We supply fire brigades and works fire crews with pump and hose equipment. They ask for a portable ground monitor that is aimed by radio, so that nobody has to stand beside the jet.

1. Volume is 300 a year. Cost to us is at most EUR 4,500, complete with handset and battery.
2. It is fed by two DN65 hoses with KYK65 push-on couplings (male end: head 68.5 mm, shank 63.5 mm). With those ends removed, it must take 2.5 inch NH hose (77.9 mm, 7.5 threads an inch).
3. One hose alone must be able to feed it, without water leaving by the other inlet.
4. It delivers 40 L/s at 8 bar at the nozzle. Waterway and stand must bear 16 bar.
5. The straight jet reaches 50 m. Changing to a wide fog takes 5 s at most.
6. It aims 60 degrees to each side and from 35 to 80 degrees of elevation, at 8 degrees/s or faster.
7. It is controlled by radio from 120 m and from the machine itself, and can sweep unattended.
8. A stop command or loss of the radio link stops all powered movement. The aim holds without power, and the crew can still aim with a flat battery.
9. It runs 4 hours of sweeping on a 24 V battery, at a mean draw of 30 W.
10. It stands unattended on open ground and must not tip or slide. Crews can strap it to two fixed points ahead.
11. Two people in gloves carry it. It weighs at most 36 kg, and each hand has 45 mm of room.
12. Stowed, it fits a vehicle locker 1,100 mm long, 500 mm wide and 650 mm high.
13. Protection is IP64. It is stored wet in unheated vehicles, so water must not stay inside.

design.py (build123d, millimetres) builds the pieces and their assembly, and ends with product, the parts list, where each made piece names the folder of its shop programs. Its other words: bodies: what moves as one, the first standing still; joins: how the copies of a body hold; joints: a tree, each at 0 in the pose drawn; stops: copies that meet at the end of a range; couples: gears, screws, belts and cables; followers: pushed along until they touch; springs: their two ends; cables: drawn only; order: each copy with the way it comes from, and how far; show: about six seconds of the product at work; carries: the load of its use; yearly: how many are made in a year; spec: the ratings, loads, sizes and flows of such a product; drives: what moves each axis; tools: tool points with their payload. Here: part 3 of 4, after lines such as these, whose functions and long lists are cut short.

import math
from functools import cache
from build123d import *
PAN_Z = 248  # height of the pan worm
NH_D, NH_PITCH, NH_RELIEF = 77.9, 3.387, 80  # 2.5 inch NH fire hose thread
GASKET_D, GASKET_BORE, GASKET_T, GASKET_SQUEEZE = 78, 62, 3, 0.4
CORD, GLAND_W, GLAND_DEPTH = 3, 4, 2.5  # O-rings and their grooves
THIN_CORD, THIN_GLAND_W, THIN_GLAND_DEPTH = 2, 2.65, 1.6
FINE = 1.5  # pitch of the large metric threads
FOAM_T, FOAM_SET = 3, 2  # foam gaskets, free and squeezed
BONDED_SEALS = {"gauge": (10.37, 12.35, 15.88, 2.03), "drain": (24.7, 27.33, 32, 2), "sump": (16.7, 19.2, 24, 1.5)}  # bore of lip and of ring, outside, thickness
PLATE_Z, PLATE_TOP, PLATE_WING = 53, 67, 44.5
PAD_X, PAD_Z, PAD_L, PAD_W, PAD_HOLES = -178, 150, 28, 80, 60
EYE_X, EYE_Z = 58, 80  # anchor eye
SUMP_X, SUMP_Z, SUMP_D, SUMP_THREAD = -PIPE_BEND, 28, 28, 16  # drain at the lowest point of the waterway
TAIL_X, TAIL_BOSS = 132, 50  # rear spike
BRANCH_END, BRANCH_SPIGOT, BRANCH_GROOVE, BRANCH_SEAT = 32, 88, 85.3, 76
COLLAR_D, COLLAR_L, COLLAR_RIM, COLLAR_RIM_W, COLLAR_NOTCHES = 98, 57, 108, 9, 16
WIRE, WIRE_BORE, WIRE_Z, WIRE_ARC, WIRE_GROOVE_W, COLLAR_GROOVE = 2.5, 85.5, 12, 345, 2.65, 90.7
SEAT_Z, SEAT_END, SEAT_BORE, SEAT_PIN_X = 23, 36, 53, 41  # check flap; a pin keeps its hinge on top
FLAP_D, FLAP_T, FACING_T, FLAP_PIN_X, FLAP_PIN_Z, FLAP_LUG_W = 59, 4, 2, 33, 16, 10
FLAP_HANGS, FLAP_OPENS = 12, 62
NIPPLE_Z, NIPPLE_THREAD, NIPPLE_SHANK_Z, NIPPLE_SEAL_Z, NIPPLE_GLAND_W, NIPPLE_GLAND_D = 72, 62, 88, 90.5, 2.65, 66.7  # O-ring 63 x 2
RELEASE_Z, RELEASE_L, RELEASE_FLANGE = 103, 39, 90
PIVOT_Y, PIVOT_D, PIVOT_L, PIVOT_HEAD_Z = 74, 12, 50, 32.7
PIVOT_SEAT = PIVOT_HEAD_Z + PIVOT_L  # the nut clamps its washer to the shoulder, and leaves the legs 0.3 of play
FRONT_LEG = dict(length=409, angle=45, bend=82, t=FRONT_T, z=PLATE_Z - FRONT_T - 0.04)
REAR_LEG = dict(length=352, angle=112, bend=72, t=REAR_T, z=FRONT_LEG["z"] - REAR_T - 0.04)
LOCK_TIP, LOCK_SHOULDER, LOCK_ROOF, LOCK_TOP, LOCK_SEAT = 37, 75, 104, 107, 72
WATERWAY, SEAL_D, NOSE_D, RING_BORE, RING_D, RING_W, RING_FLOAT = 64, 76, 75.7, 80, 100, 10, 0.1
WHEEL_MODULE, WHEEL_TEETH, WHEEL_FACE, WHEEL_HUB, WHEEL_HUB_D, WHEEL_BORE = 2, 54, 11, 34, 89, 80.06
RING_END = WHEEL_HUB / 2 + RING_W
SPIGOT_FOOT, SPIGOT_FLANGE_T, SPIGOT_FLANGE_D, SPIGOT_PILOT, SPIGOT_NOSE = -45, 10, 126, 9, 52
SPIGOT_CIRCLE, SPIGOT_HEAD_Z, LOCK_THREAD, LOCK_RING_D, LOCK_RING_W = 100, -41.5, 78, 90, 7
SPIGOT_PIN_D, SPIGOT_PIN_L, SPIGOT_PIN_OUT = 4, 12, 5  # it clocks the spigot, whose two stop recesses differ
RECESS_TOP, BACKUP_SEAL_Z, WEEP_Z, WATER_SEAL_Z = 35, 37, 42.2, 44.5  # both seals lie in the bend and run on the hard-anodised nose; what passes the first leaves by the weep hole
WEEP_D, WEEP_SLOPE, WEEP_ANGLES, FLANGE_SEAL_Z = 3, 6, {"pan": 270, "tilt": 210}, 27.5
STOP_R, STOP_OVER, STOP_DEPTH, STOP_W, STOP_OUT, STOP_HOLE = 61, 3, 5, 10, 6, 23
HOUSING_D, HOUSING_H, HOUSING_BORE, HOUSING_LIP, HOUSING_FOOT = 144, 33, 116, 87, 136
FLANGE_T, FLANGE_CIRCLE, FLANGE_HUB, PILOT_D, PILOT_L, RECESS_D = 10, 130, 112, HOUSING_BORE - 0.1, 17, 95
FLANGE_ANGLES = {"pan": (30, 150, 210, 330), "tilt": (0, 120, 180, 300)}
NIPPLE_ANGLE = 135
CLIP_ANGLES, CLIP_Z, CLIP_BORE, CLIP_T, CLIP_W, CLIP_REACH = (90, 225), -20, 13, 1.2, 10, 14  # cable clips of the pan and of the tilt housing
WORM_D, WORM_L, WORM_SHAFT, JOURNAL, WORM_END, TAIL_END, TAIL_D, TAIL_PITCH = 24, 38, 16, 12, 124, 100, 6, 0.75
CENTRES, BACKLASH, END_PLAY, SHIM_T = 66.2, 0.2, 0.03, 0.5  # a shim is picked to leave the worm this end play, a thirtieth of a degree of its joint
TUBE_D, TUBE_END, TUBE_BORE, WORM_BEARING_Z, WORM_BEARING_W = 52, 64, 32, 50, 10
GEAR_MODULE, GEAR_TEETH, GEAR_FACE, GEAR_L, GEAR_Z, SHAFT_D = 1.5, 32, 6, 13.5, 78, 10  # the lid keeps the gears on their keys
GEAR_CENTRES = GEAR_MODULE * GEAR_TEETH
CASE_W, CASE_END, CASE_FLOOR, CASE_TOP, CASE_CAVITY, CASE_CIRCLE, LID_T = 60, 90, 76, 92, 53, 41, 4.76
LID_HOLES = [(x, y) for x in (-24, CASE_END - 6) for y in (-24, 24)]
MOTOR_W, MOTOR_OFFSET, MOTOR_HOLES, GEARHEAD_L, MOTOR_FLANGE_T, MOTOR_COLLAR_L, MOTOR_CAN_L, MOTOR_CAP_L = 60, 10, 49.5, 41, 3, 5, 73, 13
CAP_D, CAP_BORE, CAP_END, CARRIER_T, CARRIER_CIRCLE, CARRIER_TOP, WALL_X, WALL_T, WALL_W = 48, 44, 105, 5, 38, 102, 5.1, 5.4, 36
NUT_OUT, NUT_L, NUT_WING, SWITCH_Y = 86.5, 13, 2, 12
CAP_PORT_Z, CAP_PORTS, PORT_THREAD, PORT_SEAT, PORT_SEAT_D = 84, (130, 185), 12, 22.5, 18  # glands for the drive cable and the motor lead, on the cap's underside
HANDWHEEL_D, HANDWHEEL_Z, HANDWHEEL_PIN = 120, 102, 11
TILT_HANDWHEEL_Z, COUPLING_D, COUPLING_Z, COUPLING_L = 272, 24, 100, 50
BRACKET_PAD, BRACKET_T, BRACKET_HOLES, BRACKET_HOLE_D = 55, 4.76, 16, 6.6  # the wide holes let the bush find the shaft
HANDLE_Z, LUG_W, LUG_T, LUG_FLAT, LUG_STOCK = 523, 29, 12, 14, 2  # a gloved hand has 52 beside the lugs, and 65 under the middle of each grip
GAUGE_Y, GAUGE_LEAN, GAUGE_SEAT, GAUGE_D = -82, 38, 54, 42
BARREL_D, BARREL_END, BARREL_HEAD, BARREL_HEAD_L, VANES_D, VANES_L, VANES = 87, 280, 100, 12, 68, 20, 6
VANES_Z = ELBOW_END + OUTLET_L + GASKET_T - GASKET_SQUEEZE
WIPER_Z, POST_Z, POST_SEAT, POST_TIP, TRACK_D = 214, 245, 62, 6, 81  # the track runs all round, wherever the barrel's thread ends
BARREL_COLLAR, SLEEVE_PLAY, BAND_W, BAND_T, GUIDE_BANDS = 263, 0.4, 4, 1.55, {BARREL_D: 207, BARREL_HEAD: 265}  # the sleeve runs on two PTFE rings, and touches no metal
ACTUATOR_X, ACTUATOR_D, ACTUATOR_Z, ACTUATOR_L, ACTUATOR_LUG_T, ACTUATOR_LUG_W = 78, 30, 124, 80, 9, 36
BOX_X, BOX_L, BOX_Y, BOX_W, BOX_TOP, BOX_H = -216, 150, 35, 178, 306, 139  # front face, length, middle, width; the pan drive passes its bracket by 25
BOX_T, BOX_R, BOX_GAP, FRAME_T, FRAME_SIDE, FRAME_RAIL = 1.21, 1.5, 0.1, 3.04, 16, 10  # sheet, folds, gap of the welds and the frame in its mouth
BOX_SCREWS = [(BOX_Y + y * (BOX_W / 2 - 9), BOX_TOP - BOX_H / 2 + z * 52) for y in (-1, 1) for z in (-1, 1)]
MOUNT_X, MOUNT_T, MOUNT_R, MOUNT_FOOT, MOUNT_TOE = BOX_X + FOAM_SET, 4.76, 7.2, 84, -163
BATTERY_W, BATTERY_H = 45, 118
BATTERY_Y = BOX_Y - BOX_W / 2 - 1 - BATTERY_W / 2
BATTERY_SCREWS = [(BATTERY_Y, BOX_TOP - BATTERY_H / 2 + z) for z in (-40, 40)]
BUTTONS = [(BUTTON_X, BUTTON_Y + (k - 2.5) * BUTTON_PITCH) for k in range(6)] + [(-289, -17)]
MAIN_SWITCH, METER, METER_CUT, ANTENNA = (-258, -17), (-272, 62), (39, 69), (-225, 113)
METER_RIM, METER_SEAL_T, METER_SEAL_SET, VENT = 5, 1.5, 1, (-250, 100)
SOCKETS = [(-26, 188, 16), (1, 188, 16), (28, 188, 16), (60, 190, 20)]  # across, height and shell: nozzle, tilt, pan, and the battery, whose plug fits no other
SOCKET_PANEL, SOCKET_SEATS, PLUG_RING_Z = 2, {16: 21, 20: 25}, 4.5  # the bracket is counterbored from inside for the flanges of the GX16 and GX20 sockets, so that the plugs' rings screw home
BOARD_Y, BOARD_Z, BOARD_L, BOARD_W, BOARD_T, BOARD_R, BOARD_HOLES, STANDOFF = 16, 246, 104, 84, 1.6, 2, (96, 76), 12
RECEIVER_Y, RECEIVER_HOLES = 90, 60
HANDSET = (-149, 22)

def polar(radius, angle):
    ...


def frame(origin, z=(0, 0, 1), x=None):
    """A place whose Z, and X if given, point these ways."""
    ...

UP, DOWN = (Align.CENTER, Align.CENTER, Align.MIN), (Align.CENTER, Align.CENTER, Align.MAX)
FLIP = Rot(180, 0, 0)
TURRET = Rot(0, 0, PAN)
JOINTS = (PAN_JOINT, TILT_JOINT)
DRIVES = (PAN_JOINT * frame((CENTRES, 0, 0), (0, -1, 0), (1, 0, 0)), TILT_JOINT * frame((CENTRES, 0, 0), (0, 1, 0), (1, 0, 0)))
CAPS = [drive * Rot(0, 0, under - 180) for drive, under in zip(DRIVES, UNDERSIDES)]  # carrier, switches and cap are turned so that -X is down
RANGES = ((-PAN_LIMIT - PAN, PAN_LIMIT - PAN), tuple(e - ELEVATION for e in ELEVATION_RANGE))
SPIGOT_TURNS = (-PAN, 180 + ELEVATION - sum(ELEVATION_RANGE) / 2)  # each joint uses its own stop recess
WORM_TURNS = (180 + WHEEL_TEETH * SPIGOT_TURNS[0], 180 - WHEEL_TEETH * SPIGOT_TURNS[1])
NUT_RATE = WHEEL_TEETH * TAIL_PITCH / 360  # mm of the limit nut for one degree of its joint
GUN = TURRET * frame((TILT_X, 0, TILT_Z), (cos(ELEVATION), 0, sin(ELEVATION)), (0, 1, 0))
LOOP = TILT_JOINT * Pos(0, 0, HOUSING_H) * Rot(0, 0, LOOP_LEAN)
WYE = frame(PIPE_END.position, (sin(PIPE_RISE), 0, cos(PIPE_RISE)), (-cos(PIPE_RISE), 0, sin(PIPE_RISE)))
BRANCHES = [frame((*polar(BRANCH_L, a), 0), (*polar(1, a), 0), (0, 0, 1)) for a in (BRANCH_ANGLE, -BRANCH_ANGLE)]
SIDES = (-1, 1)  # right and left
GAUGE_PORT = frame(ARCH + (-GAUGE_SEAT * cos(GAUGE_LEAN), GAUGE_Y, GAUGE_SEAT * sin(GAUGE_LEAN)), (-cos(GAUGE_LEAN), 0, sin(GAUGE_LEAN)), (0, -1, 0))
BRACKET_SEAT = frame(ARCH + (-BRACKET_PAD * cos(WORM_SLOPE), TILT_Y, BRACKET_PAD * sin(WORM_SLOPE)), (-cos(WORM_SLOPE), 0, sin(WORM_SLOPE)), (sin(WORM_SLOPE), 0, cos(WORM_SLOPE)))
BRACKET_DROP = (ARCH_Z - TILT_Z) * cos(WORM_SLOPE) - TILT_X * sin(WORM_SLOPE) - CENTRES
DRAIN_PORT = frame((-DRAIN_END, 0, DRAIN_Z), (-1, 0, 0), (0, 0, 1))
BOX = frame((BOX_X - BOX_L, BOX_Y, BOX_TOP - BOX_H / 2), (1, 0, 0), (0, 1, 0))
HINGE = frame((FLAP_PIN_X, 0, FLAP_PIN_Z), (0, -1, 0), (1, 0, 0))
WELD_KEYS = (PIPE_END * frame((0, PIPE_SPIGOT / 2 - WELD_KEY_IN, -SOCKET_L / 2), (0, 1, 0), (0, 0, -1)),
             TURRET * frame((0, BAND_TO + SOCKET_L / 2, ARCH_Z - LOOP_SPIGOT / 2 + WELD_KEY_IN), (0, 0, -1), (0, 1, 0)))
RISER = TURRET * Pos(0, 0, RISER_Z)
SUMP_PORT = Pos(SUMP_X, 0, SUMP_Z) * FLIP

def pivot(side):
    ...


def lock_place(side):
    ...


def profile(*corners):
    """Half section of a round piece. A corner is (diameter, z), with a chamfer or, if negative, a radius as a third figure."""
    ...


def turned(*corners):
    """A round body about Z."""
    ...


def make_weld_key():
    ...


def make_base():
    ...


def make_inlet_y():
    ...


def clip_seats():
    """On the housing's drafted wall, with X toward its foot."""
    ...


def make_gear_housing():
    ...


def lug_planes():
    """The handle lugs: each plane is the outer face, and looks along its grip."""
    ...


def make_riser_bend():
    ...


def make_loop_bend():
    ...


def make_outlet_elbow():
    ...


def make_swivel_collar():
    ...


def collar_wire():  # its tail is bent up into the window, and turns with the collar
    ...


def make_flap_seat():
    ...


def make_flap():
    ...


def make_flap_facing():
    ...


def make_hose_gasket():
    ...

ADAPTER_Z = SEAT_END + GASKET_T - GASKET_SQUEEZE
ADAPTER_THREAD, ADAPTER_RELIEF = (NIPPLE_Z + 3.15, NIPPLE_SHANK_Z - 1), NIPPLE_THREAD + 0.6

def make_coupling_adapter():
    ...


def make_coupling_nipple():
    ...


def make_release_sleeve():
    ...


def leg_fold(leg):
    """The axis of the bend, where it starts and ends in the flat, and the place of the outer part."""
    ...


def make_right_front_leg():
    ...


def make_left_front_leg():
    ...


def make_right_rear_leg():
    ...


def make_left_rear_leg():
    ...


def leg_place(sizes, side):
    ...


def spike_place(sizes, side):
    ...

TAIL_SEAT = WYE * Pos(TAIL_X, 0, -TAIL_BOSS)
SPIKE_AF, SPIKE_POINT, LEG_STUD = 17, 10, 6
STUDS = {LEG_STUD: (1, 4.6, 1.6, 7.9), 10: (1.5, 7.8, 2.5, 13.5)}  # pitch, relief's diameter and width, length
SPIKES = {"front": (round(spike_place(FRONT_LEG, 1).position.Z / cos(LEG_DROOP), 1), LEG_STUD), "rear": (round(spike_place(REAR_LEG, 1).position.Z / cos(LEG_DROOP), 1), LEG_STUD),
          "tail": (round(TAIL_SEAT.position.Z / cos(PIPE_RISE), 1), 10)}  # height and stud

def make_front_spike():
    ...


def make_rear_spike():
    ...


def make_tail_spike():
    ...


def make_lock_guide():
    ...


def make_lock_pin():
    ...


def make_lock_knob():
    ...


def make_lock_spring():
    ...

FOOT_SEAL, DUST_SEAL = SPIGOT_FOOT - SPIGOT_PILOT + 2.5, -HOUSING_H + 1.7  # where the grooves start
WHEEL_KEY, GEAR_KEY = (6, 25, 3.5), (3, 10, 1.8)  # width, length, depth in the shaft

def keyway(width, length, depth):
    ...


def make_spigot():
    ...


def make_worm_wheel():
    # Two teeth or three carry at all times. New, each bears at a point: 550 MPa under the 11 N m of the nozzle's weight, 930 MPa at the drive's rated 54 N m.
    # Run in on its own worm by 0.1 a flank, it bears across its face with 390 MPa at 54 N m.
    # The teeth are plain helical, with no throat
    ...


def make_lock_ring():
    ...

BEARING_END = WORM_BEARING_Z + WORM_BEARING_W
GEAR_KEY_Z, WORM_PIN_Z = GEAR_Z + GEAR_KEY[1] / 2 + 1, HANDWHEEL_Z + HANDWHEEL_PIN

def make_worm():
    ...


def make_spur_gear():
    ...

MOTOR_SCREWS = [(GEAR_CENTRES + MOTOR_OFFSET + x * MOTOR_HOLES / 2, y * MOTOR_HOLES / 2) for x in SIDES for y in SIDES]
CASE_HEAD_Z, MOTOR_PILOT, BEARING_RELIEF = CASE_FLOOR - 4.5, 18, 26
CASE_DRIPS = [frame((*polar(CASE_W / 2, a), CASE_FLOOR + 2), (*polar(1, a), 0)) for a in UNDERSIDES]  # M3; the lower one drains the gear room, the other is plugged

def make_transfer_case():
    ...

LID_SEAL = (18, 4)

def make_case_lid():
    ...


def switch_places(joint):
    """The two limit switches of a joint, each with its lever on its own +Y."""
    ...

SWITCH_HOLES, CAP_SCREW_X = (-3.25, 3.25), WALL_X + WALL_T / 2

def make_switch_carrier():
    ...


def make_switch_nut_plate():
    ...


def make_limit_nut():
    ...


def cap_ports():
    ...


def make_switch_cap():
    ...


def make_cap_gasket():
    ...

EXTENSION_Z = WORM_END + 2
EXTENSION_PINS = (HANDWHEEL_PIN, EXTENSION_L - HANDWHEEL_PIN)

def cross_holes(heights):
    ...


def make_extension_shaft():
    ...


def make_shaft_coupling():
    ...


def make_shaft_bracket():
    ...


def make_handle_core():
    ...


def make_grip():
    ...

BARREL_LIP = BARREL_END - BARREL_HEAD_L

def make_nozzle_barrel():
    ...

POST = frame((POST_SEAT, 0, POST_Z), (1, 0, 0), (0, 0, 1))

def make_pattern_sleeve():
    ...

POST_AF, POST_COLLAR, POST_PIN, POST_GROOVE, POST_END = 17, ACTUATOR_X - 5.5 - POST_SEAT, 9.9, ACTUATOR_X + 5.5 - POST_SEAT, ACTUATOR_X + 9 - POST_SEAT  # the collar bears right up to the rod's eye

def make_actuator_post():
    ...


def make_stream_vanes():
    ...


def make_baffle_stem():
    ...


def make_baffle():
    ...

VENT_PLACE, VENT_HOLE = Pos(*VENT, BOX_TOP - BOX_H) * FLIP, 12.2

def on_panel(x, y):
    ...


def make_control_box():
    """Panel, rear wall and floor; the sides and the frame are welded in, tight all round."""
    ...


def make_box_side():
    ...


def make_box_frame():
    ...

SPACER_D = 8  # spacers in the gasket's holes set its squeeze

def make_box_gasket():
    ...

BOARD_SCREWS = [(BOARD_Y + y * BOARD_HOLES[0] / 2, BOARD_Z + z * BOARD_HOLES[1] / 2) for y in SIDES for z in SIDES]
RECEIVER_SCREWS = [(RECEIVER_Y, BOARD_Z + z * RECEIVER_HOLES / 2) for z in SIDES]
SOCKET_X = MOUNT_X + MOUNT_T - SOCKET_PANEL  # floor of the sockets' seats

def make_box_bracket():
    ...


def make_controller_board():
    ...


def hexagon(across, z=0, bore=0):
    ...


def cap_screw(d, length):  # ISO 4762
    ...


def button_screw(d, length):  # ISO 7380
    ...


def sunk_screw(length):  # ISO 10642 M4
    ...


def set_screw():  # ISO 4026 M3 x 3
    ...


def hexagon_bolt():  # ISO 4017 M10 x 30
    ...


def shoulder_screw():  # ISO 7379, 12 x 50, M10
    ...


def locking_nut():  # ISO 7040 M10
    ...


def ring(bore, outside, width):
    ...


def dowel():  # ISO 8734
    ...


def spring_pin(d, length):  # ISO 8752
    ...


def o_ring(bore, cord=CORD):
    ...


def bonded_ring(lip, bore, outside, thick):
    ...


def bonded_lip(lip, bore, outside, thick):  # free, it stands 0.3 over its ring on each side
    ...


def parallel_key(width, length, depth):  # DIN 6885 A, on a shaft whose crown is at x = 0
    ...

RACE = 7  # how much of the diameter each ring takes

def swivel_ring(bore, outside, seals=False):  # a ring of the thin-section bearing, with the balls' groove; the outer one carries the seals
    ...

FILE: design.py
def swivel_balls():
    pitch = (RING_BORE + RING_D) / 2
    with BuildPart() as balls:
        revolve(profile((pitch - 1.6, 4), (pitch + 1.6, 4), (pitch + 1.6, 8), (pitch - 1.6, 8)), Axis.Z)  # cage
        with Locations((0, 0, RING_W / 2)):
            with PolarLocations(pitch / 2, 33):
                Sphere(RING_W / 4)
    return balls.part


def grease_nipple():  # DIN 71412 A, M6
    with BuildPart() as nipple:
        extrude(hexagon(7), 3)
        revolve(profile((2, -5.5), (6, -5.5), (6, 3), (4.5, 6), (6.5, 8.5), (4, 10.5), (2, 10.5)), Axis.Z)
    return nipple.part


def eye_bolt():  # M10; its ring turns into the line of the pull
    with BuildPart() as bolt:
        revolve(profile((0, -17), (10, -17, 0.9), (10, 0), (25, 0), (25, 3.6), (6, 8), (0, 8)), Axis.Z)
        with Locations(frame((0, 0, 22.6), (0, 1, 0))):
            Torus(17.5, 4.95)
    return bolt.part


def strap_plate():  # it reads: no water until both straps are tight
    with BuildPart() as plate:
        with BuildSketch():
            RectangleRounded(130, 56, 4)
        extrude(amount=0.8)
    return plate.part


def drain_valve():  # opens below 0.5 bar
    with BuildPart() as valve:
        revolve(profile((0, -16), (24, -16, 1), (24, 0), (36, 0), (36, 6, -2), (0, 6)), Axis.Z)
        extrude(hexagon(12, 6), -8, mode=Mode.SUBTRACT)
    return valve.part


def sump_valve():  # the same, in M16
    with BuildPart() as valve:
        revolve(profile((0, -10), (SUMP_THREAD, -10, 1), (SUMP_THREAD, 0), (25, 0), (25, 5, -1.5), (0, 5)), Axis.Z)
        extrude(hexagon(8, 5), -6, mode=Mode.SUBTRACT)
    return valve.part


def e_clip():  # DIN 6799, 8
    with BuildPart() as clip:
        with BuildSketch():
            Circle(8)
            Circle(4, mode=Mode.SUBTRACT)
            Rectangle(10, 6.52, align=(Align.MIN, Align.CENTER), mode=Mode.SUBTRACT)
        extrude(amount=1)
    return clip.part


def cable_clip():  # its screw stands on Z, and the cables run along Y
    with BuildPart() as clip:
        with BuildSketch(Plane.XZ):
            with Locations((-5, 0)):
                Rectangle(CLIP_REACH + 5, 2 * CLIP_T, align=Align.MIN)
            with Locations((CLIP_REACH, CLIP_BORE / 2 + CLIP_T)):
                Circle(CLIP_BORE / 2 + CLIP_T)
                Circle(CLIP_BORE / 2, mode=Mode.SUBTRACT)
        extrude(amount=CLIP_W / 2, both=True)
        Cylinder(2.2, 2 * CLIP_T, align=UP, mode=Mode.SUBTRACT)
    return clip.part


def guide_ring(bore):  # it is slit, and springs into its groove
    with BuildPart() as band:
        revolve(profile((bore - 2 * BAND_T, 0), (bore - 0.06, 0), (bore - 0.06, BAND_W), (bore - 2 * BAND_T, BAND_W)), Axis.Z, 358)
    return band.part


def cable_gland():  # M12 x 1.5, with the dome nut that squeezes its seal round the cable; z = 0 is its seat
    with BuildPart() as body:
        extrude(hexagon(15, 1), 4)
        extrude(hexagon(15, 6), 7.5)
        revolve(profile((0, -7), (PORT_THREAD, -7, 0.7), (PORT_THREAD, 6), (14.4, 6), (14.4, 21, -3), (0, 21)), Axis.Z)
        Cylinder(3.5, 50, mode=Mode.SUBTRACT)
    return body.part


# ---- Gear motor: the shaft leaves the mounting face at the origin
def motor_block(z, length):
    with BuildPart() as block:
        with BuildSketch(Plane.XY.offset(z)):
            with Locations((MOTOR_OFFSET, 0)):
                RectangleRounded(MOTOR_W, MOTOR_W, 3)
                with GridLocations(MOTOR_HOLES, MOTOR_HOLES, 2, 2):
                    Circle(2.25, mode=Mode.SUBTRACT)
        extrude(amount=-length)
    return block.part


def gearhead():
    with BuildPart() as head:
        add(motor_block(0, GEARHEAD_L))
        Cylinder(MOTOR_PILOT / 2 - 0.03, 3, align=UP)
        with Locations((0, 0, 3)):
            Cylinder(6.02, 19, align=DOWN, mode=Mode.SUBTRACT)
    return head.part


MOTOR_BACK = -GEARHEAD_L - MOTOR_FLANGE_T - MOTOR_COLLAR_L - MOTOR_CAN_L


def motor_flange():  # a round collar on a square plate, whose corners take the screw heads
    with BuildPart() as flange:
        add(motor_block(-GEARHEAD_L, MOTOR_FLANGE_T))
        with Locations((MOTOR_OFFSET, 0, -GEARHEAD_L - MOTOR_FLANGE_T)):
            Cylinder(MOTOR_W / 2 - 0.1, MOTOR_COLLAR_L, align=DOWN)
    return flange.part


def motor_can():
    with BuildPart() as can:
        with Locations((MOTOR_OFFSET, 0, MOTOR_BACK)):
            Cylinder(MOTOR_W / 2 - 0.5, MOTOR_CAN_L, align=UP)
    return can.part


def motor_end_shield():
    back = MOTOR_BACK - MOTOR_CAP_L
    with BuildPart() as shield:
        with Locations((MOTOR_OFFSET, 0, 0)):
            add(turned((0, back), (26, back), (28, back + 2), (MOTOR_W, back + 2, -3), (MOTOR_W, MOTOR_BACK), (0, MOTOR_BACK)))
            with Locations((-23, 0, back), (23, 0, back)):  # the through bolts lie in these
                Cylinder(3, 5, align=UP, mode=Mode.SUBTRACT)
    return shield.part


def motor_shaft():
    seat = GEAR_Z - TUBE_END
    with BuildPart() as shaft:
        revolve(profile((0, -15.9), (12, -15.9), (12, seat), (SHAFT_D - 0.03, seat), (SHAFT_D - 0.03, seat + GEAR_L - 1, 0.5), (0, seat + GEAR_L - 1)), Axis.Z)
        with Locations((SHAFT_D / 2, 0, GEAR_KEY_Z - TUBE_END)):
            add(keyway(*GEAR_KEY), mode=Mode.SUBTRACT)
    return shaft.part


def handwheel():  # two spokes, with its handle folded away
    with BuildPart() as wheel:
        revolve(profile((HANDWHEEL_D - 22, 18, -3), (HANDWHEEL_D, 18, -3), (HANDWHEEL_D, 42, -3), (HANDWHEEL_D - 22, 42, -3)), Axis.Z)
        revolve(profile((0, 0), (26, 0, 1), (28, 30, -3), (0, 30)), Axis.Z)
        with BuildSketch(Plane.XZ):
            Polygon((-53, 24), (-10, 17), (10, 17), (53, 24), (53, 34), (10, 27), (-10, 27), (-53, 34), align=None)
        extrude(amount=13, both=True)
        with Locations((46, 0, 30)):
            Box(14, 16, 22, align=UP)
        with Locations(frame((40, 0, 44), (-1, 0, 0))):
            add(turned((0, 0), (14, 0), (19, 50, -4), (0, 50)))
        Cylinder(SHAFT_D / 2, WORM_END - HANDWHEEL_Z + 1, align=UP, mode=Mode.SUBTRACT)
        with Locations(*cross_holes([HANDWHEEL_PIN])):
            Cylinder(1.5, 30, mode=Mode.SUBTRACT)
    return wheel.part


def pan_handwheel():  # flat, with no handle to catch on the control box
    with BuildPart() as wheel:
        revolve(profile((HANDWHEEL_D - 22, 13, -5), (HANDWHEEL_D, 13, -5), (HANDWHEEL_D, 31, -5), (HANDWHEEL_D - 22, 31, -5)), Axis.Z)
        revolve(profile((0, 0), (26, 0, 1), (28, 30, -3), (0, 30)), Axis.Z)
        with Locations((0, 0, 22)):
            Box(HANDWHEEL_D - 14, 26, 8)
        with Locations((HANDWHEEL_D / 2 - 17, 0, 22)):  # the handle's hole stays empty
            Cylinder(3, 8, mode=Mode.SUBTRACT)
        Cylinder(SHAFT_D / 2, WORM_END - HANDWHEEL_Z + 1, align=UP, mode=Mode.SUBTRACT)
        with Locations(*cross_holes([HANDWHEEL_PIN])):
            Cylinder(1.5, 30, mode=Mode.SUBTRACT)
    return wheel.part


# ---- Limit switch: it lies on z = 0, with its lever on +Y
LEVER, LEVER_L, LEVER_LIFT, LEVER_SWING = Pos(-5.4, 5.3, 2.9), 10.8, 12.5, 10.5


def switch_case():
    with BuildPart() as case:
        with Locations((0, 1.75, 0)):
            Box(12.8, 6.5, 5.8, align=UP)
        with Locations((0, -3.25, 2.9)):  # the potting, which the leads leave
            Box(12, 3.5, 5)
        with Locations(*[(x, 0) for x in SWITCH_HOLES]):
            Cylinder(1, 5.8, align=UP, mode=Mode.SUBTRACT)
        with Locations(LEVER):  # groove for the lever's hinge
            Cylinder(0.63, 3.3, mode=Mode.SUBTRACT)
    return case.part

def switch_lever():
    with BuildPart() as lever:
        with Locations(LEVER * Rot(0, 0, LEVER_LIFT)):
            Cylinder(0.6, 3.2)
            Box(LEVER_L, 0.3, 3.2, align=(Align.MIN, Align.CENTER, Align.CENTER))
    return lever.part


# ---- Pattern actuator: z = 0 is the shoulder of its neck
ACTUATOR_STALK, ACTUATOR_KNOB_D, ACTUATOR_KNOB_L = 70, 32, 16
ACTUATOR_MOTOR_Y, ACTUATOR_MOTOR_D, ACTUATOR_MOTOR_L, ACTUATOR_GEARS_W, ACTUATOR_GEARS_L = -32, 32, 52, 26, 20  # its motor stands beside the tube, on the gear case that joins them
GROMMET_D, GROMMET_L = 10, 6  # where its cable enters


def actuator_case():
    motor_end = ACTUATOR_GEARS_L + ACTUATOR_MOTOR_L
    with BuildPart() as case:
        revolve(profile((0, -ACTUATOR_STALK), (6, -ACTUATOR_STALK), (6, -17), (12, -17), (12, 0), (ACTUATOR_D, 0, 1.5), (ACTUATOR_D, ACTUATOR_L - 10), (20, ACTUATOR_L - 6), (20, ACTUATOR_L),
                        (12.1, ACTUATOR_L), (12.1, 30), (0, 30)), Axis.Z)
        with Locations((0, ACTUATOR_MOTOR_Y)):
            Box(ACTUATOR_GEARS_W, -ACTUATOR_MOTOR_Y, ACTUATOR_GEARS_L, align=(Align.CENTER, Align.MIN, Align.MIN))
            add(turned((0, -GROMMET_L), (GROMMET_D, -GROMMET_L, 1), (GROMMET_D, 0), (ACTUATOR_MOTOR_D, 0, 1.5), (ACTUATOR_MOTOR_D, motor_end, -3), (0, motor_end)))
    return case.part


def actuator_knob():  # fluted, for setting the pattern by hand; z = 0 is the end of its stalk
    with BuildPart() as knob:
        revolve(profile((0, -ACTUATOR_KNOB_L), (ACTUATOR_KNOB_D, -ACTUATOR_KNOB_L, -4), (ACTUATOR_KNOB_D, -2, -2), (14, 0), (14, 16, 1), (6, 16), (6, 0), (0, 0)), Axis.Z)
        with PolarLocations(ACTUATOR_KNOB_D / 2 + 2, 8):
            Cylinder(4, ACTUATOR_KNOB_L, align=DOWN, mode=Mode.SUBTRACT)
    return knob.part


def actuator_rod():
    eye = POST_Z - ACTUATOR_Z
    with BuildPart() as rod:
        revolve(profile((0, 50), (12, 50), (12, eye - 12), (9, eye - 6), (0, eye - 6)), Axis.Z)
        with Locations(frame((0, 0, eye), (1, 0, 0))):
            Cylinder(9, 10)
            Cylinder(5, 14, mode=Mode.SUBTRACT)
    return rod.part


@cache
def panel_nut(thread, across, height):
    with BuildPart() as nut:
        extrude(hexagon(across, 0, thread), height)
    return nut.part


# ---- Gauge: z = 0 is the shoulder of its thread
GAUGE_FILL = frame((0, GAUGE_D / 2 - 1, 18), (0, 1, 0))


def gauge_case():
    with BuildPart() as case:
        extrude(hexagon(14), 8)
        revolve(profile((2, -12), (9.73, -12, 0.5), (9.73, 0), (16.4, 0), (16.4, 1.5), (9.73, 1.5), (9.73, 8), (GAUGE_D - 2, 8, -3), (GAUGE_D - 2, 27), (GAUGE_D, 27), (GAUGE_D, 33, -1.5), (GAUGE_D - 5, 33), (GAUGE_D - 5, 29), (0, 29), (0, 2), (2, 2)), Axis.Z)
        with Locations(GAUGE_FILL):
            Cylinder(4.5, 4, mode=Mode.SUBTRACT)
    return case.part


def gauge_plug():  # the case is filled and vented here
    return turned((0, -2), (9, -2), (9, 1.5, -1), (0, 1.5))


def gauge_dial():
    with BuildPart() as dial:
        with BuildSketch(Plane.XY.offset(29)):
            Circle(GAUGE_D / 2 - 2.6)
            with PolarLocations(15, 17, -45, 270, endpoint=True):
                Rectangle(3, 0.5, mode=Mode.SUBTRACT)
        extrude(amount=0.5)
    return dial.part


def gauge_pointer():
    with BuildPart() as pointer:
        with BuildSketch(Plane.XY.offset(29.5)):
            Circle(2)
            Polygon((-1, -5), (1, -5), (0.2, 14), (-0.2, 14), align=None, rotation=135)
        extrude(amount=0.6)
    return pointer.part


# ---- Panel parts: z = 0 is the panel's face
BUTTON_TRAVEL = 2


@cache
def push_button(thread):
    with BuildPart() as body:
        revolve(profile((0, -26), (thread - 2, -26), (thread - 2, -15), (thread, -15), (thread, 0), (thread + 2.5, 0), (thread + 2.5, 2.5, 1), (thread - 3.8, 2.5), (thread - 3.8, -1 - BUTTON_TRAVEL), (0, -1 - BUTTON_TRAVEL)), Axis.Z)
        with Locations((-4, 0, -26), (4, 0, -26)):
            Box(0.5, 2.8, 7, align=DOWN)
    return body.part


@cache
def push_button_head(thread):
    return turned((0, -1), (thread - 4, -1), (thread - 4, 5, -1.5), (0, 5))


def meter_case():
    with BuildPart() as case:
        Box(METER_CUT[0] + 2 * METER_RIM, METER_CUT[1] + 2 * METER_RIM, 3, align=UP)
        chamfer(case.edges().group_by(Axis.Z)[-1], 1)
        Box(METER_CUT[0] - 0.4, METER_CUT[1] - 6, 22, align=DOWN)
        for side in SIDES:  # sprung catches, which keep the gasket squeezed
            with BuildSketch(Plane.YZ):
                end = METER_CUT[1] / 2
                Polygon(*[(side * y, z) for y, z in ((end - 3.2, -20), (end - 0.4, -18), (end + 0.6, -BOX_T - METER_SEAL_SET), (end - 0.4, -BOX_T - METER_SEAL_SET), (end - 1.4, -17), (end - 3.2, -18))][::side], align=None)
            extrude(amount=5, both=True)
        with Locations((0, 0, 3)):
            Box(METER_CUT[0] - 6, METER_CUT[1] - 8, 1.5, align=DOWN, mode=Mode.SUBTRACT)
    return case.part


def meter_gasket():
    with BuildPart() as gasket:
        with BuildSketch():
            Rectangle(METER_CUT[0] + 2 * METER_RIM, METER_CUT[1] + 2 * METER_RIM)
            Rectangle(*METER_CUT, mode=Mode.SUBTRACT)
        extrude(amount=-METER_SEAL_T)
    return gasket.part


def vent():  # M12 x 1.5; its membrane lies under the head
    with BuildPart() as plug:
        extrude(hexagon(16), 5)
        revolve(profile((0, -7), (12, -7, 0.8), (12, 0), (0, 0)), Axis.Z)
    return plug.part


def meter_window():
    with BuildPart() as window:
        with Locations((0, 0, 1.5)):
            Box(METER_CUT[0] - 6.1, METER_CUT[1] - 8.1, 1, align=UP)
    return window.part


def antenna_socket():  # SMA bulkhead
    with BuildPart() as socket:
        extrude(hexagon(8, -BOX_T), -2)
        revolve(profile((0, -10), (4, -10), (4, -BOX_T - 2), (6.35, -BOX_T - 2), (6.35, 9), (0, 9)), Axis.Z)
    return socket.part


ANTENNA_L, ANTENNA_LEAN = 172, (-3, 1)


def antenna():
    with BuildPart() as whip:
        revolve(profile((6.35, 3), (10, 3), (10, 20, -2), (0, 20), (0, 9.5), (6.35, 9.5)), Axis.Z)
        with Locations(Pos(0, 0, 16) * Rot(ANTENNA_LEAN[1], ANTENNA_LEAN[0], 0)):  # it leans at its knuckle
            add(turned((0, 0), (9, 0), (9, 28), (6.5, 36), (5.5, ANTENNA_L - 16, -2), (0, ANTENNA_L - 16)))
    return whip.part


def gx_socket(shell):  # GX16 or GX20; z = 0 is the panel's back
    return turned((0, -11), (shell - 6, -11), (shell - 6, -7.5), (shell, -7.5), (shell, -2.5), (shell + 3, -2.5), (shell + 3, 0), (shell, 0), (shell, 11.5, 0.4), (shell - 2.8, 11.5), (shell - 2.8, 1), (0, 1))


def gx_plug(shell):
    with BuildPart() as plug:
        revolve(profile((0, 1.1), (shell - 3.1, 1.1), (shell - 3.1, 11.6), (shell, 11.6), (shell, PLUG_RING_Z), (shell + 3, PLUG_RING_Z), (shell + 3, 15), (shell + 1, 15), (shell + 1, 29), (11, 32), (11, 40), (7, 40), (7, 30), (0, 30)), Axis.Z)
        with Locations((-7, 0, 36.5), (7, 0, 36.5)):  # cable clamp
            Box(5, 5, 5)
    return plug.part


def battery():  # z = 0 is the face that is screwed to the bracket
    with BuildPart() as pack:
        Box(BATTERY_W, BATTERY_H, BOX_L + FOAM_SET, align=DOWN)
        fillet(pack.edges(), 1.5)
        with Locations(*[(0, z - BOX_TOP + BATTERY_H / 2) for _, z in BATTERY_SCREWS]):
            Cylinder(2.5, 9, align=DOWN, mode=Mode.SUBTRACT)
    return pack.part


def receiver():
    with BuildPart() as module:
        Box(28, RECEIVER_HOLES + 10, BOARD_T, align=UP)
        Box(26, RECEIVER_HOLES - 10, 12, align=UP)
        with GridLocations(1, RECEIVER_HOLES, 1, 2):
            Cylinder(1.6, 4, mode=Mode.SUBTRACT)
    return module.part


HANDSET_W, HANDSET_L, HANDSET_H = 64, 182, 40
HANDSET_KEYS = [(x, y) for y in (58, 27, -2, -30) for x in (-13, 13)]  # stop, sweep, start, and the directions


def handset():
    with BuildPart() as case:
        with BuildSketch():
            RectangleRounded(HANDSET_W, HANDSET_L, 12)
        extrude(amount=HANDSET_H)
        fillet(case.edges().group_by(Axis.Z)[-1], 7)
        fillet(case.edges().group_by(Axis.Z)[0], 3)
        with Locations(*[(x, y, HANDSET_H) for x, y in HANDSET_KEYS]):
            Cylinder(9, 2, align=DOWN, mode=Mode.SUBTRACT)
            Cone(9, 11, 1, align=DOWN, mode=Mode.SUBTRACT)  # each key sits in a dish
    return case.part


@cache
def handset_key():
    return turned((0, -2), (18, -2), (18, 2.5, -2), (0, 2.5))


# ---- Places that the assembly and the product share
INLETS = [WYE * branch for branch in BRANCHES]
FLAPS = [inlet * HINGE * Rot(0, 0, FLAP_HANGS) * HINGE.inverse() for inlet in INLETS]
SPIGOTS = [joint * Rot(0, 0, turn) for joint, turn in zip(JOINTS, SPIGOT_TURNS)]
WORMS = [drive * Rot(0, 0, turn) for drive, turn in zip(DRIVES, WORM_TURNS)]
MOTORS = [drive * Pos(GEAR_CENTRES, 0, TUBE_END) for drive in DRIVES]
MOTOR_SHAFTS = [motor * Rot(0, 0, 180 - turn + 180 / GEAR_TEETH) for motor, turn in zip(MOTORS, WORM_TURNS)]
GEARS = [worm * Pos(0, 0, GEAR_Z) for worm in WORMS] + [shaft * Pos(0, 0, GEAR_Z - TUBE_END) for shaft in MOTOR_SHAFTS]
SWIVEL_BEARINGS = [joint * Pos(0, 0, z) for joint in JOINTS for z in (-RING_END, WHEEL_HUB / 2)]
WORM_BEARINGS = [drive * Pos(0, 0, z) for drive in DRIVES for z in (-BEARING_END, WORM_BEARING_Z)]
SWITCHES = [cap * place for k, cap in enumerate(CAPS) for place in switch_places(k)]
GAUGE_PLACE, DRAIN_PLACE = RISER * GAUGE_PORT * Pos(0, 0, BONDED_SEALS["gauge"][3]), LOOP * DRAIN_PORT * Pos(0, 0, BONDED_SEALS["drain"][3])
GLANDS = [cap * port for cap in CAPS for port in cap_ports()]
HANDLES = [RISER * plane.location for plane in lug_planes()]
ACTUATOR = GUN * Pos(ACTUATOR_X, 0, ACTUATOR_Z)
LOCKS = [Pos(*lock_place(side)) for side in SIDES]
PLUGS = [frame((SOCKET_X, y, z), (1, 0, 0), (0, 1, 0)) for y, z, _ in SOCKETS]
METER_PLACE, SUMP_PLACE = on_panel(*METER) * Pos(0, 0, METER_SEAL_SET), SUMP_PORT * Pos(0, 0, BONDED_SEALS["sump"][3])
BOX_SIDES = [BOX * frame((side * BOX_W / 2, 0, 0), (-side, 0, 0), (0, 0, 1)) for side in SIDES]
CLIPS = [joint * seat * Rot(0, 0, turn) for joint, seat, turn in zip(JOINTS, clip_seats(), (90, 0))]  # the cables rise through the first
BOARD_X = MOUNT_X + MOUNT_T - STANDOFF
HANDSET_PLACE = TURRET * Pos(*HANDSET, PAN_Z + CASE_W / 2)


def forward(x, y, z):
    return frame((x, y, z), (1, 0, 0), (0, 1, 0))


def rearward(x, y, z):
    return frame((x, y, z), (-1, 0, 0), (0, -1, 0))


def round_places(d, count, start, z):
    return [Pos(*polar(d / 2, start + 360 / count * k), z) for k in range(count)]


def copies(piece, places):
    return [place * piece for place in places]


if __name__ == "__main__":
    assembly = Compound(children=[
        Pos() * make_base(),  # Base-1
        WYE * make_inlet_y(),  # Inlet Y-1
        *copies(make_weld_key(), WELD_KEYS),  # Weld key
        SUMP_PORT * bonded_ring(*BONDED_SEALS["sump"]),  # Sump seal ring-1
        SUMP_PORT * bonded_lip(*BONDED_SEALS["sump"]),  # Sump seal-1
        SUMP_PLACE * sump_valve(),  # Sump valve-1
        *copies(make_swivel_collar(), INLETS),  # Swivel collar
        *copies(collar_wire(), [inlet * Pos(0, 0, WIRE_Z) for inlet in INLETS]),  # Collar wire
        *copies(spring_pin(2, 10), [inlet * Pos(SEAT_PIN_X, 0, BRANCH_END - 2) for inlet in INLETS]),  # Seat pin
        *copies(make_flap_seat(), INLETS),  # Flap seat
        *copies(o_ring(71), [inlet * Pos(0, 0, SEAT_Z + 2.5 + GLAND_W / 2) for inlet in INLETS]),  # Seat seal
        *copies(make_flap(), FLAPS),  # Flap
        *copies(make_flap_facing(), [flap * Pos(0, 0, SEAT_Z - FACING_T) for flap in FLAPS]),  # Flap facing
        *copies(spring_pin(3, 20), [inlet * HINGE for inlet in INLETS]),  # Flap pin
        *copies(make_hose_gasket(), [*[inlet * Pos(0, 0, SEAT_END) for inlet in INLETS], GUN * Pos(0, 0, VANES_Z - GASKET_T)]),  # Hose gasket
        *copies(make_coupling_adapter(), INLETS),  # Coupling adapter
        *copies(o_ring(63, 2), [inlet * Pos(0, 0, NIPPLE_SEAL_Z + NIPPLE_GLAND_W / 2) for inlet in INLETS]),  # Nipple seal
        *copies(make_coupling_nipple(), INLETS),  # Coupling nipple
        *copies(make_release_sleeve(), [inlet * Pos(0, 0, RELEASE_Z) for inlet in INLETS]),  # Release sleeve
        leg_place(FRONT_LEG, -1) * make_right_front_leg(),  # Right front leg-1
        leg_place(FRONT_LEG, 1) * make_left_front_leg(),  # Left front leg-1
        leg_place(REAR_LEG, -1) * make_right_rear_leg(),  # Right rear leg-1
        leg_place(REAR_LEG, 1) * make_left_rear_leg(),  # Left rear leg-1
        *copies(make_front_spike(), [spike_place(FRONT_LEG, side) for side in SIDES]),  # Front spike
        *copies(make_rear_spike(), [spike_place(REAR_LEG, side) for side in SIDES]),  # Rear spike
        TAIL_SEAT * make_tail_spike(),  # Tail spike-1
        *copies(shoulder_screw(), [Pos(*pivot(side), PIVOT_HEAD_Z) * FLIP for side in SIDES]),  # Leg pivot
        *copies(ring(13, 24, 2.5), [Pos(*pivot(side), PIVOT_HEAD_Z) for side in SIDES]),  # Leg washer
        *copies(ring(10.5, 20, 2), [Pos(*pivot(side), PIVOT_SEAT) for side in SIDES]),  # Pivot washer
        *copies(locking_nut(), [Pos(*pivot(side), PIVOT_SEAT + 2) for side in SIDES]),  # Pivot nut
        *copies(make_lock_guide(), [lock * Pos(0, 0, LOCK_SEAT) for lock in LOCKS]),  # Lock guide
        *copies(make_lock_pin(), [lock * Pos(0, 0, LOCK_TIP) for lock in LOCKS]),  # Lock pin
        *copies(make_lock_spring(), [lock * Pos(0, 0, LOCK_SHOULDER) for lock in LOCKS]),  # Lock spring
        *copies(make_lock_knob(), [lock * Pos(0, 0, LOCK_TOP) for lock in LOCKS]),  # Lock knob
        frame((EYE_X, 0, EYE_Z), (1, 0, 0), (0, 1, 0)) * eye_bolt(),  # Anchor eye-1
        *copies(make_spigot(), SPIGOTS),  # Spigot
        *copies(spring_pin(SPIGOT_PIN_D, SPIGOT_PIN_L), [spigot * Pos(SPIGOT_CIRCLE / 2, 0, SPIGOT_FOOT + SPIGOT_PIN_OUT - SPIGOT_PIN_L / 2) for spigot in SPIGOTS]),  # Spigot pin
        *copies(cap_screw(6, 12), [spigot * place for spigot in SPIGOTS for place in round_places(SPIGOT_CIRCLE, 6, 30, SPIGOT_HEAD_Z)]),  # Spigot screw
        *copies(o_ring(71), [joint * Pos(0, 0, FOOT_SEAL + GLAND_W / 2) for joint in JOINTS]),  # Spigot seal
        *copies(o_ring(75), [joint * Pos(0, 0, WATER_SEAL_Z + GLAND_W / 2) for joint in JOINTS]),  # Water seal
        *copies(o_ring(75, THIN_CORD), [joint * Pos(0, 0, BACKUP_SEAL_Z + THIN_GLAND_W / 2) for joint in JOINTS]),  # Backup seal
        *copies(o_ring(112.5, THIN_CORD), [joint * Pos(0, 0, FLANGE_SEAL_Z + THIN_GLAND_W / 2) for joint in JOINTS]),  # Flange seal
        *copies(o_ring(83.5, THIN_CORD), [joint * Pos(0, 0, DUST_SEAL + THIN_GLAND_W / 2) for joint in JOINTS]),  # Dust seal
        *copies(make_gear_housing(), JOINTS),  # Gear housing
        *copies(dowel(), [joint * Pos(-STOP_R, 0, -HOUSING_H - STOP_OUT) for joint in JOINTS]),  # Stop dowel
        *copies(grease_nipple(), [joint * frame((*polar(HOUSING_D / 2, NIPPLE_ANGLE), 0), (*polar(1, NIPPLE_ANGLE), 0)) for joint in JOINTS]),  # Grease nipple
        *copies(cable_clip(), CLIPS),  # Cable clip
        *copies(button_screw(4, 10), [clip * Pos(0, 0, 2 * CLIP_T) for clip in CLIPS]),  # Clip screw
        *copies(swivel_ring(RING_BORE, RING_BORE + RACE), SWIVEL_BEARINGS),  # Swivel inner ring
        *copies(swivel_ring(RING_D - RACE, RING_D, seals=True), SWIVEL_BEARINGS),  # Swivel outer ring
        *copies(swivel_balls(), SWIVEL_BEARINGS),  # Swivel balls
        *copies(parallel_key(*WHEEL_KEY), [spigot * Pos(RING_BORE / 2, 0, 0) for spigot in SPIGOTS]),  # Wheel key
        *copies(make_worm_wheel(), SPIGOTS),  # Worm wheel
        *copies(make_lock_ring(), [spigot * Pos(0, 0, RING_END) for spigot in SPIGOTS]),  # Lock ring
        *copies(make_worm(), WORMS),  # Worm
        *copies(ring(JOURNAL, 18.4, WORM_BEARING_W), WORM_BEARINGS),  # Worm inner ring
        *copies(ring(18.6, TUBE_BORE, WORM_BEARING_W), WORM_BEARINGS),  # Worm outer ring
        *copies(ring(BEARING_RELIEF, TUBE_BORE - 0.1, SHIM_T), [drive * Pos(0, 0, -BEARING_END - END_PLAY - SHIM_T) for drive in DRIVES]),  # Worm shim
        *copies(make_transfer_case(), DRIVES),  # Transfer case
        *copies(set_screw(), [drive * drip for drive, drip in zip(DRIVES, CASE_DRIPS[::-1])]),  # Drip plug
        *copies(cap_screw(4, 16), [drive * place for drive in DRIVES for place in round_places(CASE_CIRCLE, 4, 0, CASE_HEAD_Z)]),  # Case screw
        *copies(gearhead(), MOTORS),  # Gearhead
        *copies(motor_flange(), MOTORS),  # Motor flange
        *copies(motor_can(), MOTORS),  # Motor
        *copies(motor_end_shield(), MOTORS),  # Motor end shield
        *copies(motor_shaft(), MOTOR_SHAFTS),  # Motor shaft
        *copies(cap_screw(4, 50), [drive * Pos(x, y, TUBE_END - GEARHEAD_L - MOTOR_FLANGE_T) * FLIP for drive in DRIVES for x, y in MOTOR_SCREWS]),  # Motor screw
        *copies(make_spur_gear(), GEARS),  # Spur gear
        *copies(parallel_key(*GEAR_KEY), [gear * Pos(SHAFT_D / 2, 0, GEAR_KEY_Z - GEAR_Z) for gear in GEARS]),  # Gear key
        *copies(make_case_lid(), [drive * Pos(0, 0, CASE_TOP) for drive in DRIVES]),  # Case lid
        *copies(ring(SHAFT_D - 0.2, *LID_SEAL), [drive * Pos(0, 0, CASE_TOP + LID_T - LID_SEAL[1]) for drive in DRIVES]),  # Shaft seal
        *copies(sunk_screw(12), [drive * Pos(x, y, CASE_TOP + LID_T - 0.1) for drive in DRIVES for x, y in LID_HOLES]),  # Lid screw
        *copies(make_switch_carrier(), CAPS),  # Switch carrier
        *copies(cap_screw(3, 12), [drive * place * FLIP for drive in DRIVES for place in round_places(CARRIER_CIRCLE, 4, 45, -TUBE_END - CARRIER_T)]),  # Carrier screw
        *copies(make_limit_nut(), [cap * Pos(0, 0, -NUT_OUT - low * NUT_RATE) for cap, (low, _) in zip(CAPS, RANGES)]),  # Limit nut
        *copies(switch_case(), SWITCHES),  # Limit switch
        *copies(switch_lever(), SWITCHES),  # Switch lever
        *copies(cap_screw(2, 14), [switch * Pos(x, 0, -WALL_T) * FLIP for switch in SWITCHES for x in SWITCH_HOLES]),  # Switch screw
        *copies(make_switch_nut_plate(), [switch * Pos(0, 0, 5.8) for switch in SWITCHES]),  # Switch nut plate
        *copies(make_cap_gasket(), [drive * Pos(0, 0, -TUBE_END - FOAM_T) for drive in DRIVES]),  # Cap gasket
        *copies(make_switch_cap(), CAPS),  # Switch cap
        *copies(cable_gland(), GLANDS),  # Cable gland
        *copies(ring(PORT_THREAD, 15, 1.2), [port * Pos(0, 0, -0.2) for port in GLANDS]),  # Gland seal
        *copies(ring(3.2, 7, 0.5), [cap * Pos(CAP_SCREW_X, 0, -CAP_END) * FLIP for cap in CAPS]),  # Cap washer
        *copies(button_screw(3, 8), [cap * Pos(CAP_SCREW_X, 0, -CAP_END - 0.5) * FLIP for cap in CAPS]),  # Cap screw
        WORMS[0] * Pos(0, 0, HANDWHEEL_Z) * pan_handwheel(),  # Pan handwheel-1
        WORMS[1] * Pos(0, 0, TILT_HANDWHEEL_Z) * handwheel(),  # Handwheel-1
        WORMS[1] * Pos(0, 0, COUPLING_Z) * make_shaft_coupling(),  # Shaft coupling-1
        WORMS[1] * Pos(0, 0, EXTENSION_Z) * make_extension_shaft(),  # Extension shaft-1
        *copies(spring_pin(3, 24), [WORMS[0] * cross_holes([WORM_PIN_Z])[0], *[WORMS[1] * hole for hole in cross_holes([WORM_PIN_Z, *[EXTENSION_Z + z for z in EXTENSION_PINS]])]]),  # Spring pin
        RISER * BRACKET_SEAT * make_shaft_bracket(),  # Shaft bracket-1
        RISER * BRACKET_SEAT * Pos(-BRACKET_DROP, 0, BRACKET_T) * turned((10, -6), (12, -6, 0.3), (12, 0), (18, 0), (18, 1), (10, 1)),  # Shaft bush-1
        *copies(ring(5.3, 10, 1), [RISER * BRACKET_SEAT * Pos(0, side * BRACKET_HOLES / 2, BRACKET_T) for side in SIDES]),  # Bracket washer
        *copies(cap_screw(5, 12), [RISER * BRACKET_SEAT * Pos(0, side * BRACKET_HOLES / 2, BRACKET_T + 1) for side in SIDES]),  # Bracket screw
        RISER * make_riser_bend(),  # Riser bend-1
        LOOP * make_loop_bend(),  # Loop bend-1
        *copies(cap_screw(8, 20), [joint * Pos(*polar(FLANGE_CIRCLE / 2, a), HOUSING_H + FLANGE_T) for joint, angles in zip(JOINTS, FLANGE_ANGLES.values()) for a in angles]),  # Flange screw
        *copies(make_handle_core(), HANDLES),  # Handle core
        *copies(make_grip(), HANDLES),  # Grip
        *copies(ring(10.5, 20, 2), [handle * Pos(0, 0, -LUG_T - 2) for handle in HANDLES]),  # Handle washer
        *copies(hexagon_bolt(), [handle * Pos(0, 0, -LUG_T - 2) * FLIP for handle in HANDLES]),  # Handle bolt
        RISER * GAUGE_PORT * bonded_ring(*BONDED_SEALS["gauge"]),  # Gauge seal ring-1
        RISER * GAUGE_PORT * bonded_lip(*BONDED_SEALS["gauge"]),  # Gauge seal-1
        GAUGE_PLACE * gauge_case(),  # Gauge-1
        GAUGE_PLACE * GAUGE_FILL * gauge_plug(),  # Gauge plug-1
        GAUGE_PLACE * gauge_dial(),  # Gauge dial-1
        GAUGE_PLACE * gauge_pointer(),  # Gauge pointer-1
        LOOP * DRAIN_PORT * bonded_ring(*BONDED_SEALS["drain"]),  # Drain seal ring-1
        LOOP * DRAIN_PORT * bonded_lip(*BONDED_SEALS["drain"]),  # Drain seal-1
        DRAIN_PLACE * drain_valve(),  # Drain valve-1
        GUN * make_outlet_elbow(),  # Outlet elbow-1
        GUN * make_nozzle_barrel(),  # Nozzle barrel-1
        GUN * Pos(0, 0, GUIDE_BANDS[BARREL_D]) * guide_ring(BARREL_D),  # Rear guide ring-1
        GUN * Pos(0, 0, GUIDE_BANDS[BARREL_HEAD]) * guide_ring(BARREL_HEAD),  # Front guide ring-1
        GUN * Pos(0, 0, WIPER_Z + GLAND_W / 2) * o_ring(82),  # Sleeve wiper-1
        GUN * Pos(0, 0, BARREL_LIP + 4 + GLAND_W / 2) * o_ring(95),  # Sleeve seal-1
        GUN * Pos(0, 0, VANES_Z) * make_stream_vanes(),  # Stream vanes-1
        GUN * Pos(0, 0, VANES_Z + VANES_L) * make_baffle_stem(),  # Baffle stem-1
        GUN * make_baffle(),  # Baffle-1
        GUN * make_pattern_sleeve(),  # Pattern sleeve-1
        GUN * POST * make_actuator_post(),  # Actuator post-1
        GUN * POST * Pos(0, 0, POST_GROOVE + 0.05) * e_clip(),  # Post clip-1
        ACTUATOR * actuator_case(),  # Actuator-1
        ACTUATOR * Pos(0, 0, -ACTUATOR_STALK) * actuator_knob(),  # Actuator knob-1
        ACTUATOR * actuator_rod(),  # Actuator rod-1
        ACTUATOR * Pos(0, 0, -ACTUATOR_LUG_T - 5) * panel_nut(12, 17, 5),  # Actuator nut-1
        Pos() * make_box_bracket(),  # Box bracket-1
        *copies(ring(8.4, 16, 1.6), [Pos(PAD_X, side * PAD_HOLES / 2, PAD_Z + MOUNT_T) for side in SIDES]),  # Pad washer
        *copies(cap_screw(8, 16), [Pos(PAD_X, side * PAD_HOLES / 2, PAD_Z + MOUNT_T + 1.6) for side in SIDES]),  # Pad screw
        BOX * make_control_box(),  # Control box-1
        *copies(make_box_side(), BOX_SIDES),  # Box side
        BOX * Pos(0, 0, BOX_L - FRAME_T) * make_box_frame(),  # Box frame-1
        rearward(BOX_X - BOX_L, BOX_Y, BOX_TOP - BOX_H / 2) * strap_plate(),  # Strap plate-1

        VENT_PLACE * vent(),  # Box vent-1
        VENT_PLACE * Pos(0, 0, -BOX_T - 4) * panel_nut(12, 17, 4),  # Box vent nut-1
        BOX * Pos(0, 0, BOX_L + FOAM_SET - FOAM_T) * make_box_gasket(),  # Box gasket-1
        *copies(ring(4.3, SPACER_D, FOAM_SET), [forward(BOX_X, y, z) for y, z in BOX_SCREWS]),  # Box spacer
        *copies(turned((4, -0.9), (5.4, -0.9), (5.4, 0), (7.9, 0), (7.9, 2), (4, 2)), [rearward(BOX_X - FRAME_T, y, z) for y, z in BOX_SCREWS]),  # Clinch nut
        *copies(button_screw(4, 14), [forward(MOUNT_X + MOUNT_T, y, z) for y, z in BOX_SCREWS]),  # Box screw
        forward(MOUNT_X, BATTERY_Y, BOX_TOP - BATTERY_H / 2) * battery(),  # Battery-1
        *copies(button_screw(5, 12), [forward(MOUNT_X + MOUNT_T, y, z) for y, z in BATTERY_SCREWS]),  # Battery screw
        *copies(turned((0, 0), (4.2, 0), (4.2, STANDOFF), (3, STANDOFF), (3, STANDOFF - 5), (0, STANDOFF - 5)), [rearward(MOUNT_X + MOUNT_T, y, z) for y, z in BOARD_SCREWS + RECEIVER_SCREWS]),  # Standoff
        rearward(BOARD_X, BOARD_Y, BOARD_Z) * make_controller_board(),  # Controller board-1
        rearward(BOARD_X, RECEIVER_Y, BOARD_Z) * receiver(),  # Receiver-1
        *copies(button_screw(3, 6), [rearward(BOARD_X - BOARD_T, y, z) for y, z in BOARD_SCREWS + RECEIVER_SCREWS]),  # Board screw
        PLUGS[0] * gx_socket(16),  # Nozzle socket-1
        PLUGS[0] * Pos(0, 0, SOCKET_PANEL) * panel_nut(16, 18, 2),  # Nozzle socket nut-1
        PLUGS[0] * gx_plug(16),  # Nozzle plug-1
        PLUGS[1] * gx_socket(16),  # Tilt socket-1
        PLUGS[1] * Pos(0, 0, SOCKET_PANEL) * panel_nut(16, 18, 2),  # Tilt socket nut-1
        PLUGS[1] * gx_plug(16),  # Tilt plug-1
        PLUGS[2] * gx_socket(16),  # Pan socket-1
        PLUGS[2] * Pos(0, 0, SOCKET_PANEL) * panel_nut(16, 18, 2),  # Pan socket nut-1
        PLUGS[2] * gx_plug(16),  # Pan plug-1
        PLUGS[3] * gx_socket(20),  # Battery socket-1
        PLUGS[3] * Pos(0, 0, SOCKET_PANEL) * panel_nut(20, 23, 2),  # Battery socket nut-1
        PLUGS[3] * gx_plug(20),  # Battery plug-1
        *copies(push_button(16), [on_panel(*b) for b in BUTTONS]),  # Push button
        *copies(push_button_head(16), [on_panel(*b) for b in BUTTONS]),  # Button head
        *copies(panel_nut(16, 18, 3), [on_panel(*b) * Pos(0, 0, -BOX_T - 3) for b in BUTTONS]),  # Button nut
        on_panel(*MAIN_SWITCH) * push_button(19),  # Main switch-1
        on_panel(*MAIN_SWITCH) * push_button_head(19),  # Main switch head-1
        on_panel(*MAIN_SWITCH) * Pos(0, 0, -BOX_T - 3) * panel_nut(19, 22, 3),  # Main switch nut-1
        METER_PLACE * meter_case(),  # Voltmeter-1
        METER_PLACE * meter_gasket(),  # Voltmeter gasket-1
        METER_PLACE * meter_window(),  # Voltmeter window-1
        on_panel(*ANTENNA) * antenna_socket(),  # Antenna socket-1
        on_panel(*ANTENNA) * panel_nut(6.35, 8, 2),  # Antenna nut-1
        on_panel(*ANTENNA) * antenna(),  # Antenna-1
        HANDSET_PLACE * handset(),  # Handset-1
        HANDSET_PLACE * Pos(*HANDSET_KEYS[0], HANDSET_H) * handset_key(),  # Handset stop key-1
        HANDSET_PLACE * Pos(*HANDSET_KEYS[2], HANDSET_H) * handset_key(),  # Handset start key-1
        *copies(handset_key(), [HANDSET_PLACE * Pos(*key, HANDSET_H) for key in (HANDSET_KEYS[1], *HANDSET_KEYS[3:])]),  # Handset key
    ])


def made(name, material, finish, *threads, **more):
    return {name: {"folder": name.lower().replace(" ", "_"), "material": material, "finish": finish, **({"threads": list(threads)} if threads else {}), **more}}


def bought(name, what, material=None, finish=None, grams=None, *threads, **more):
    details = {"material": material, "finish": finish, "grams": grams, "threads": list(threads)}
    return {name: {"bought": what, **{key: value for key, value in details.items() if value}, **more}}


def point(place, *offset):
    return [round(v, 3) for v in (place * Pos(*offset)).position]


def thread(male, d, pitch, start, end, place=Pos()):
    return {"male": male, "d": d, "pitch": pitch, "from": point(place, 0, 0, start), "to": point(place, 0, 0, end)}


def leg_entry(name, sizes):
    return made(name, LEG_STEEL, BLACK, thread(False, LEG_STUD, STUDS[LEG_STUD][0], 0, sizes["t"], leg_fold(sizes)[3] * Pos(sizes["length"], 0)))


def drive_plug(name, pins):
    """A drive's socket, its nut and its plug; each drive has its own number of contacts, so that no two can be swapped."""
    socket = f"sealed circular panel socket 16 mm, {pins} pins, 5 A, IP67"
    return {**bought(f"{name} socket", socket, "zinc", "nickel", 9, thread(True, 16, 1, 0, 11.5)),
            **bought(f"{name} socket nut", socket, "zinc", "nickel", 1.5, thread(False, 16, 1, 0, 2)),
            **bought(f"{name} plug", f"sealed circular cable plug 16 mm, {pins} contacts, keyed, 5 A, IP67", "zinc", "nickel", 24, thread(False, 16, 1, PLUG_RING_Z, 11.6))}


def spike_entry(kind):
    stud = SPIKES[kind][1]
    return made(f"{kind.capitalize()} spike", "stainless steel 420", STEEL, thread(True, stud, STUDS[stud][0], *STUDS[stud][2:]))


# The foundry ages the castings to T6 before they are machined; no temper is listed for them
CAST, BAR, SHEET, STAINLESS, NBR = "aluminium A356", "aluminium 6061-T6", "aluminium 5052-H32", "stainless steel 303", "rubber NBR"
RED, BLACK, GREY, BRIGHT, STEEL, ANODISED = "#e3261f paint", "#232225 paint", "#cfcdd4 paint", "aluminium", "stainless steel", "black anodised"
LEG_STEEL = "wear steel 450 HB"  # sold quenched; it yields at 1,200 MPa
GEAR_MOTOR = "sealed DC gear motor 24 V 30 W 3000 rpm, 60 mm frame, gearhead 36:1, 2.4 N m, IP65"
# At 16 bar each pair, 44 apart, takes the jet's moment as 11.1 kN (pan) or 9.4 kN (tilt) across, beside 4.1 or 7.3 kN of thrust against 37 kN: 0.85 of the rating, and half that at work
SWIVEL_BEARING = "sealed thin section bearing 80 x 100 x 10, four-point, greased, 15 kN"
LINEAR_ACTUATOR = "electric linear actuator 24 V 20 W, 500 N, 6 mm/s, stroke 30, IP66, with parallel motor, settable end switches and manual knob"
MICROSWITCH = "sealed hinge-lever microswitch 12.8 x 5.8, 3 A, with potted leads, IP67"
GAUGE = "back-entry pressure gauge 40, liquid-filled, 0 to 25 bar, G1/8"
BUTTON, LATCHING = "stainless push button switch 16 mm, momentary, domed, IP67, 3 A", "stainless push button switch 19 mm, latching, domed, IP67, 10 A"
SMA, METER_UNIT = "sealed SMA bulkhead socket with lead, IP67", "LED panel voltmeter 0 to 30 V, snap-in 69 x 39, sealed front, with self-adhesive panel gasket, IP65"
CABLE_GLAND = "nylon cable gland M12 x 1.5 for a tapped wall, with sealing ring and dome nut, clamps 3.5 to 7 mm, IP68"
GAUGE_SEAL, DRAIN_SEAL = "bonded seal G 1/8, 10.37 x 15.88 x 2.03, nitrile, 400 bar", "bonded seal M24, 24.7 x 32 x 2, nitrile, 400 bar"
SUMP_SEAL, VENT_UNIT = "bonded seal M16, 16.7 x 24 x 1.5, nitrile, 400 bar", "membrane vent and drain plug M12 x 1.5, with nut, IP66"
BATTERY_SOCKET = "sealed circular panel socket 20 mm, 2 pins, 15 A, IP67"
HANDSET_UNIT = "industrial radio handset 433 MHz, 8 keys, IP67, 150 m, with its own cells"

PIECES = {
    **made("Base", CAST, RED, *[thread(False, 16, FINE, PLATE_Z, LOCK_SEAT, lock) for lock in LOCKS], thread(False, SUMP_THREAD, FINE, 0, -9, SUMP_PORT)),
    **made("Inlet Y", CAST, RED, thread(False, 10, 1.5, 0, 16, Pos(TAIL_X, 0, -TAIL_BOSS))),
    **made("Swivel collar", BAR, BLACK, thread(False, NH_D, NH_PITCH, SEAT_END + 7.2, COLLAR_L)),
    **made("Flap seat", BAR, BRIGHT),
    **made("Flap", BAR, BRIGHT),
    **made("Flap facing", NBR, "black rubber"),
    **made("Hose gasket", NBR, "black rubber"),
    **made("Coupling adapter", BAR, BRIGHT, thread(True, NH_D, NH_PITCH, ADAPTER_Z, COLLAR_L - 3), thread(False, NIPPLE_THREAD, FINE, *ADAPTER_THREAD)),
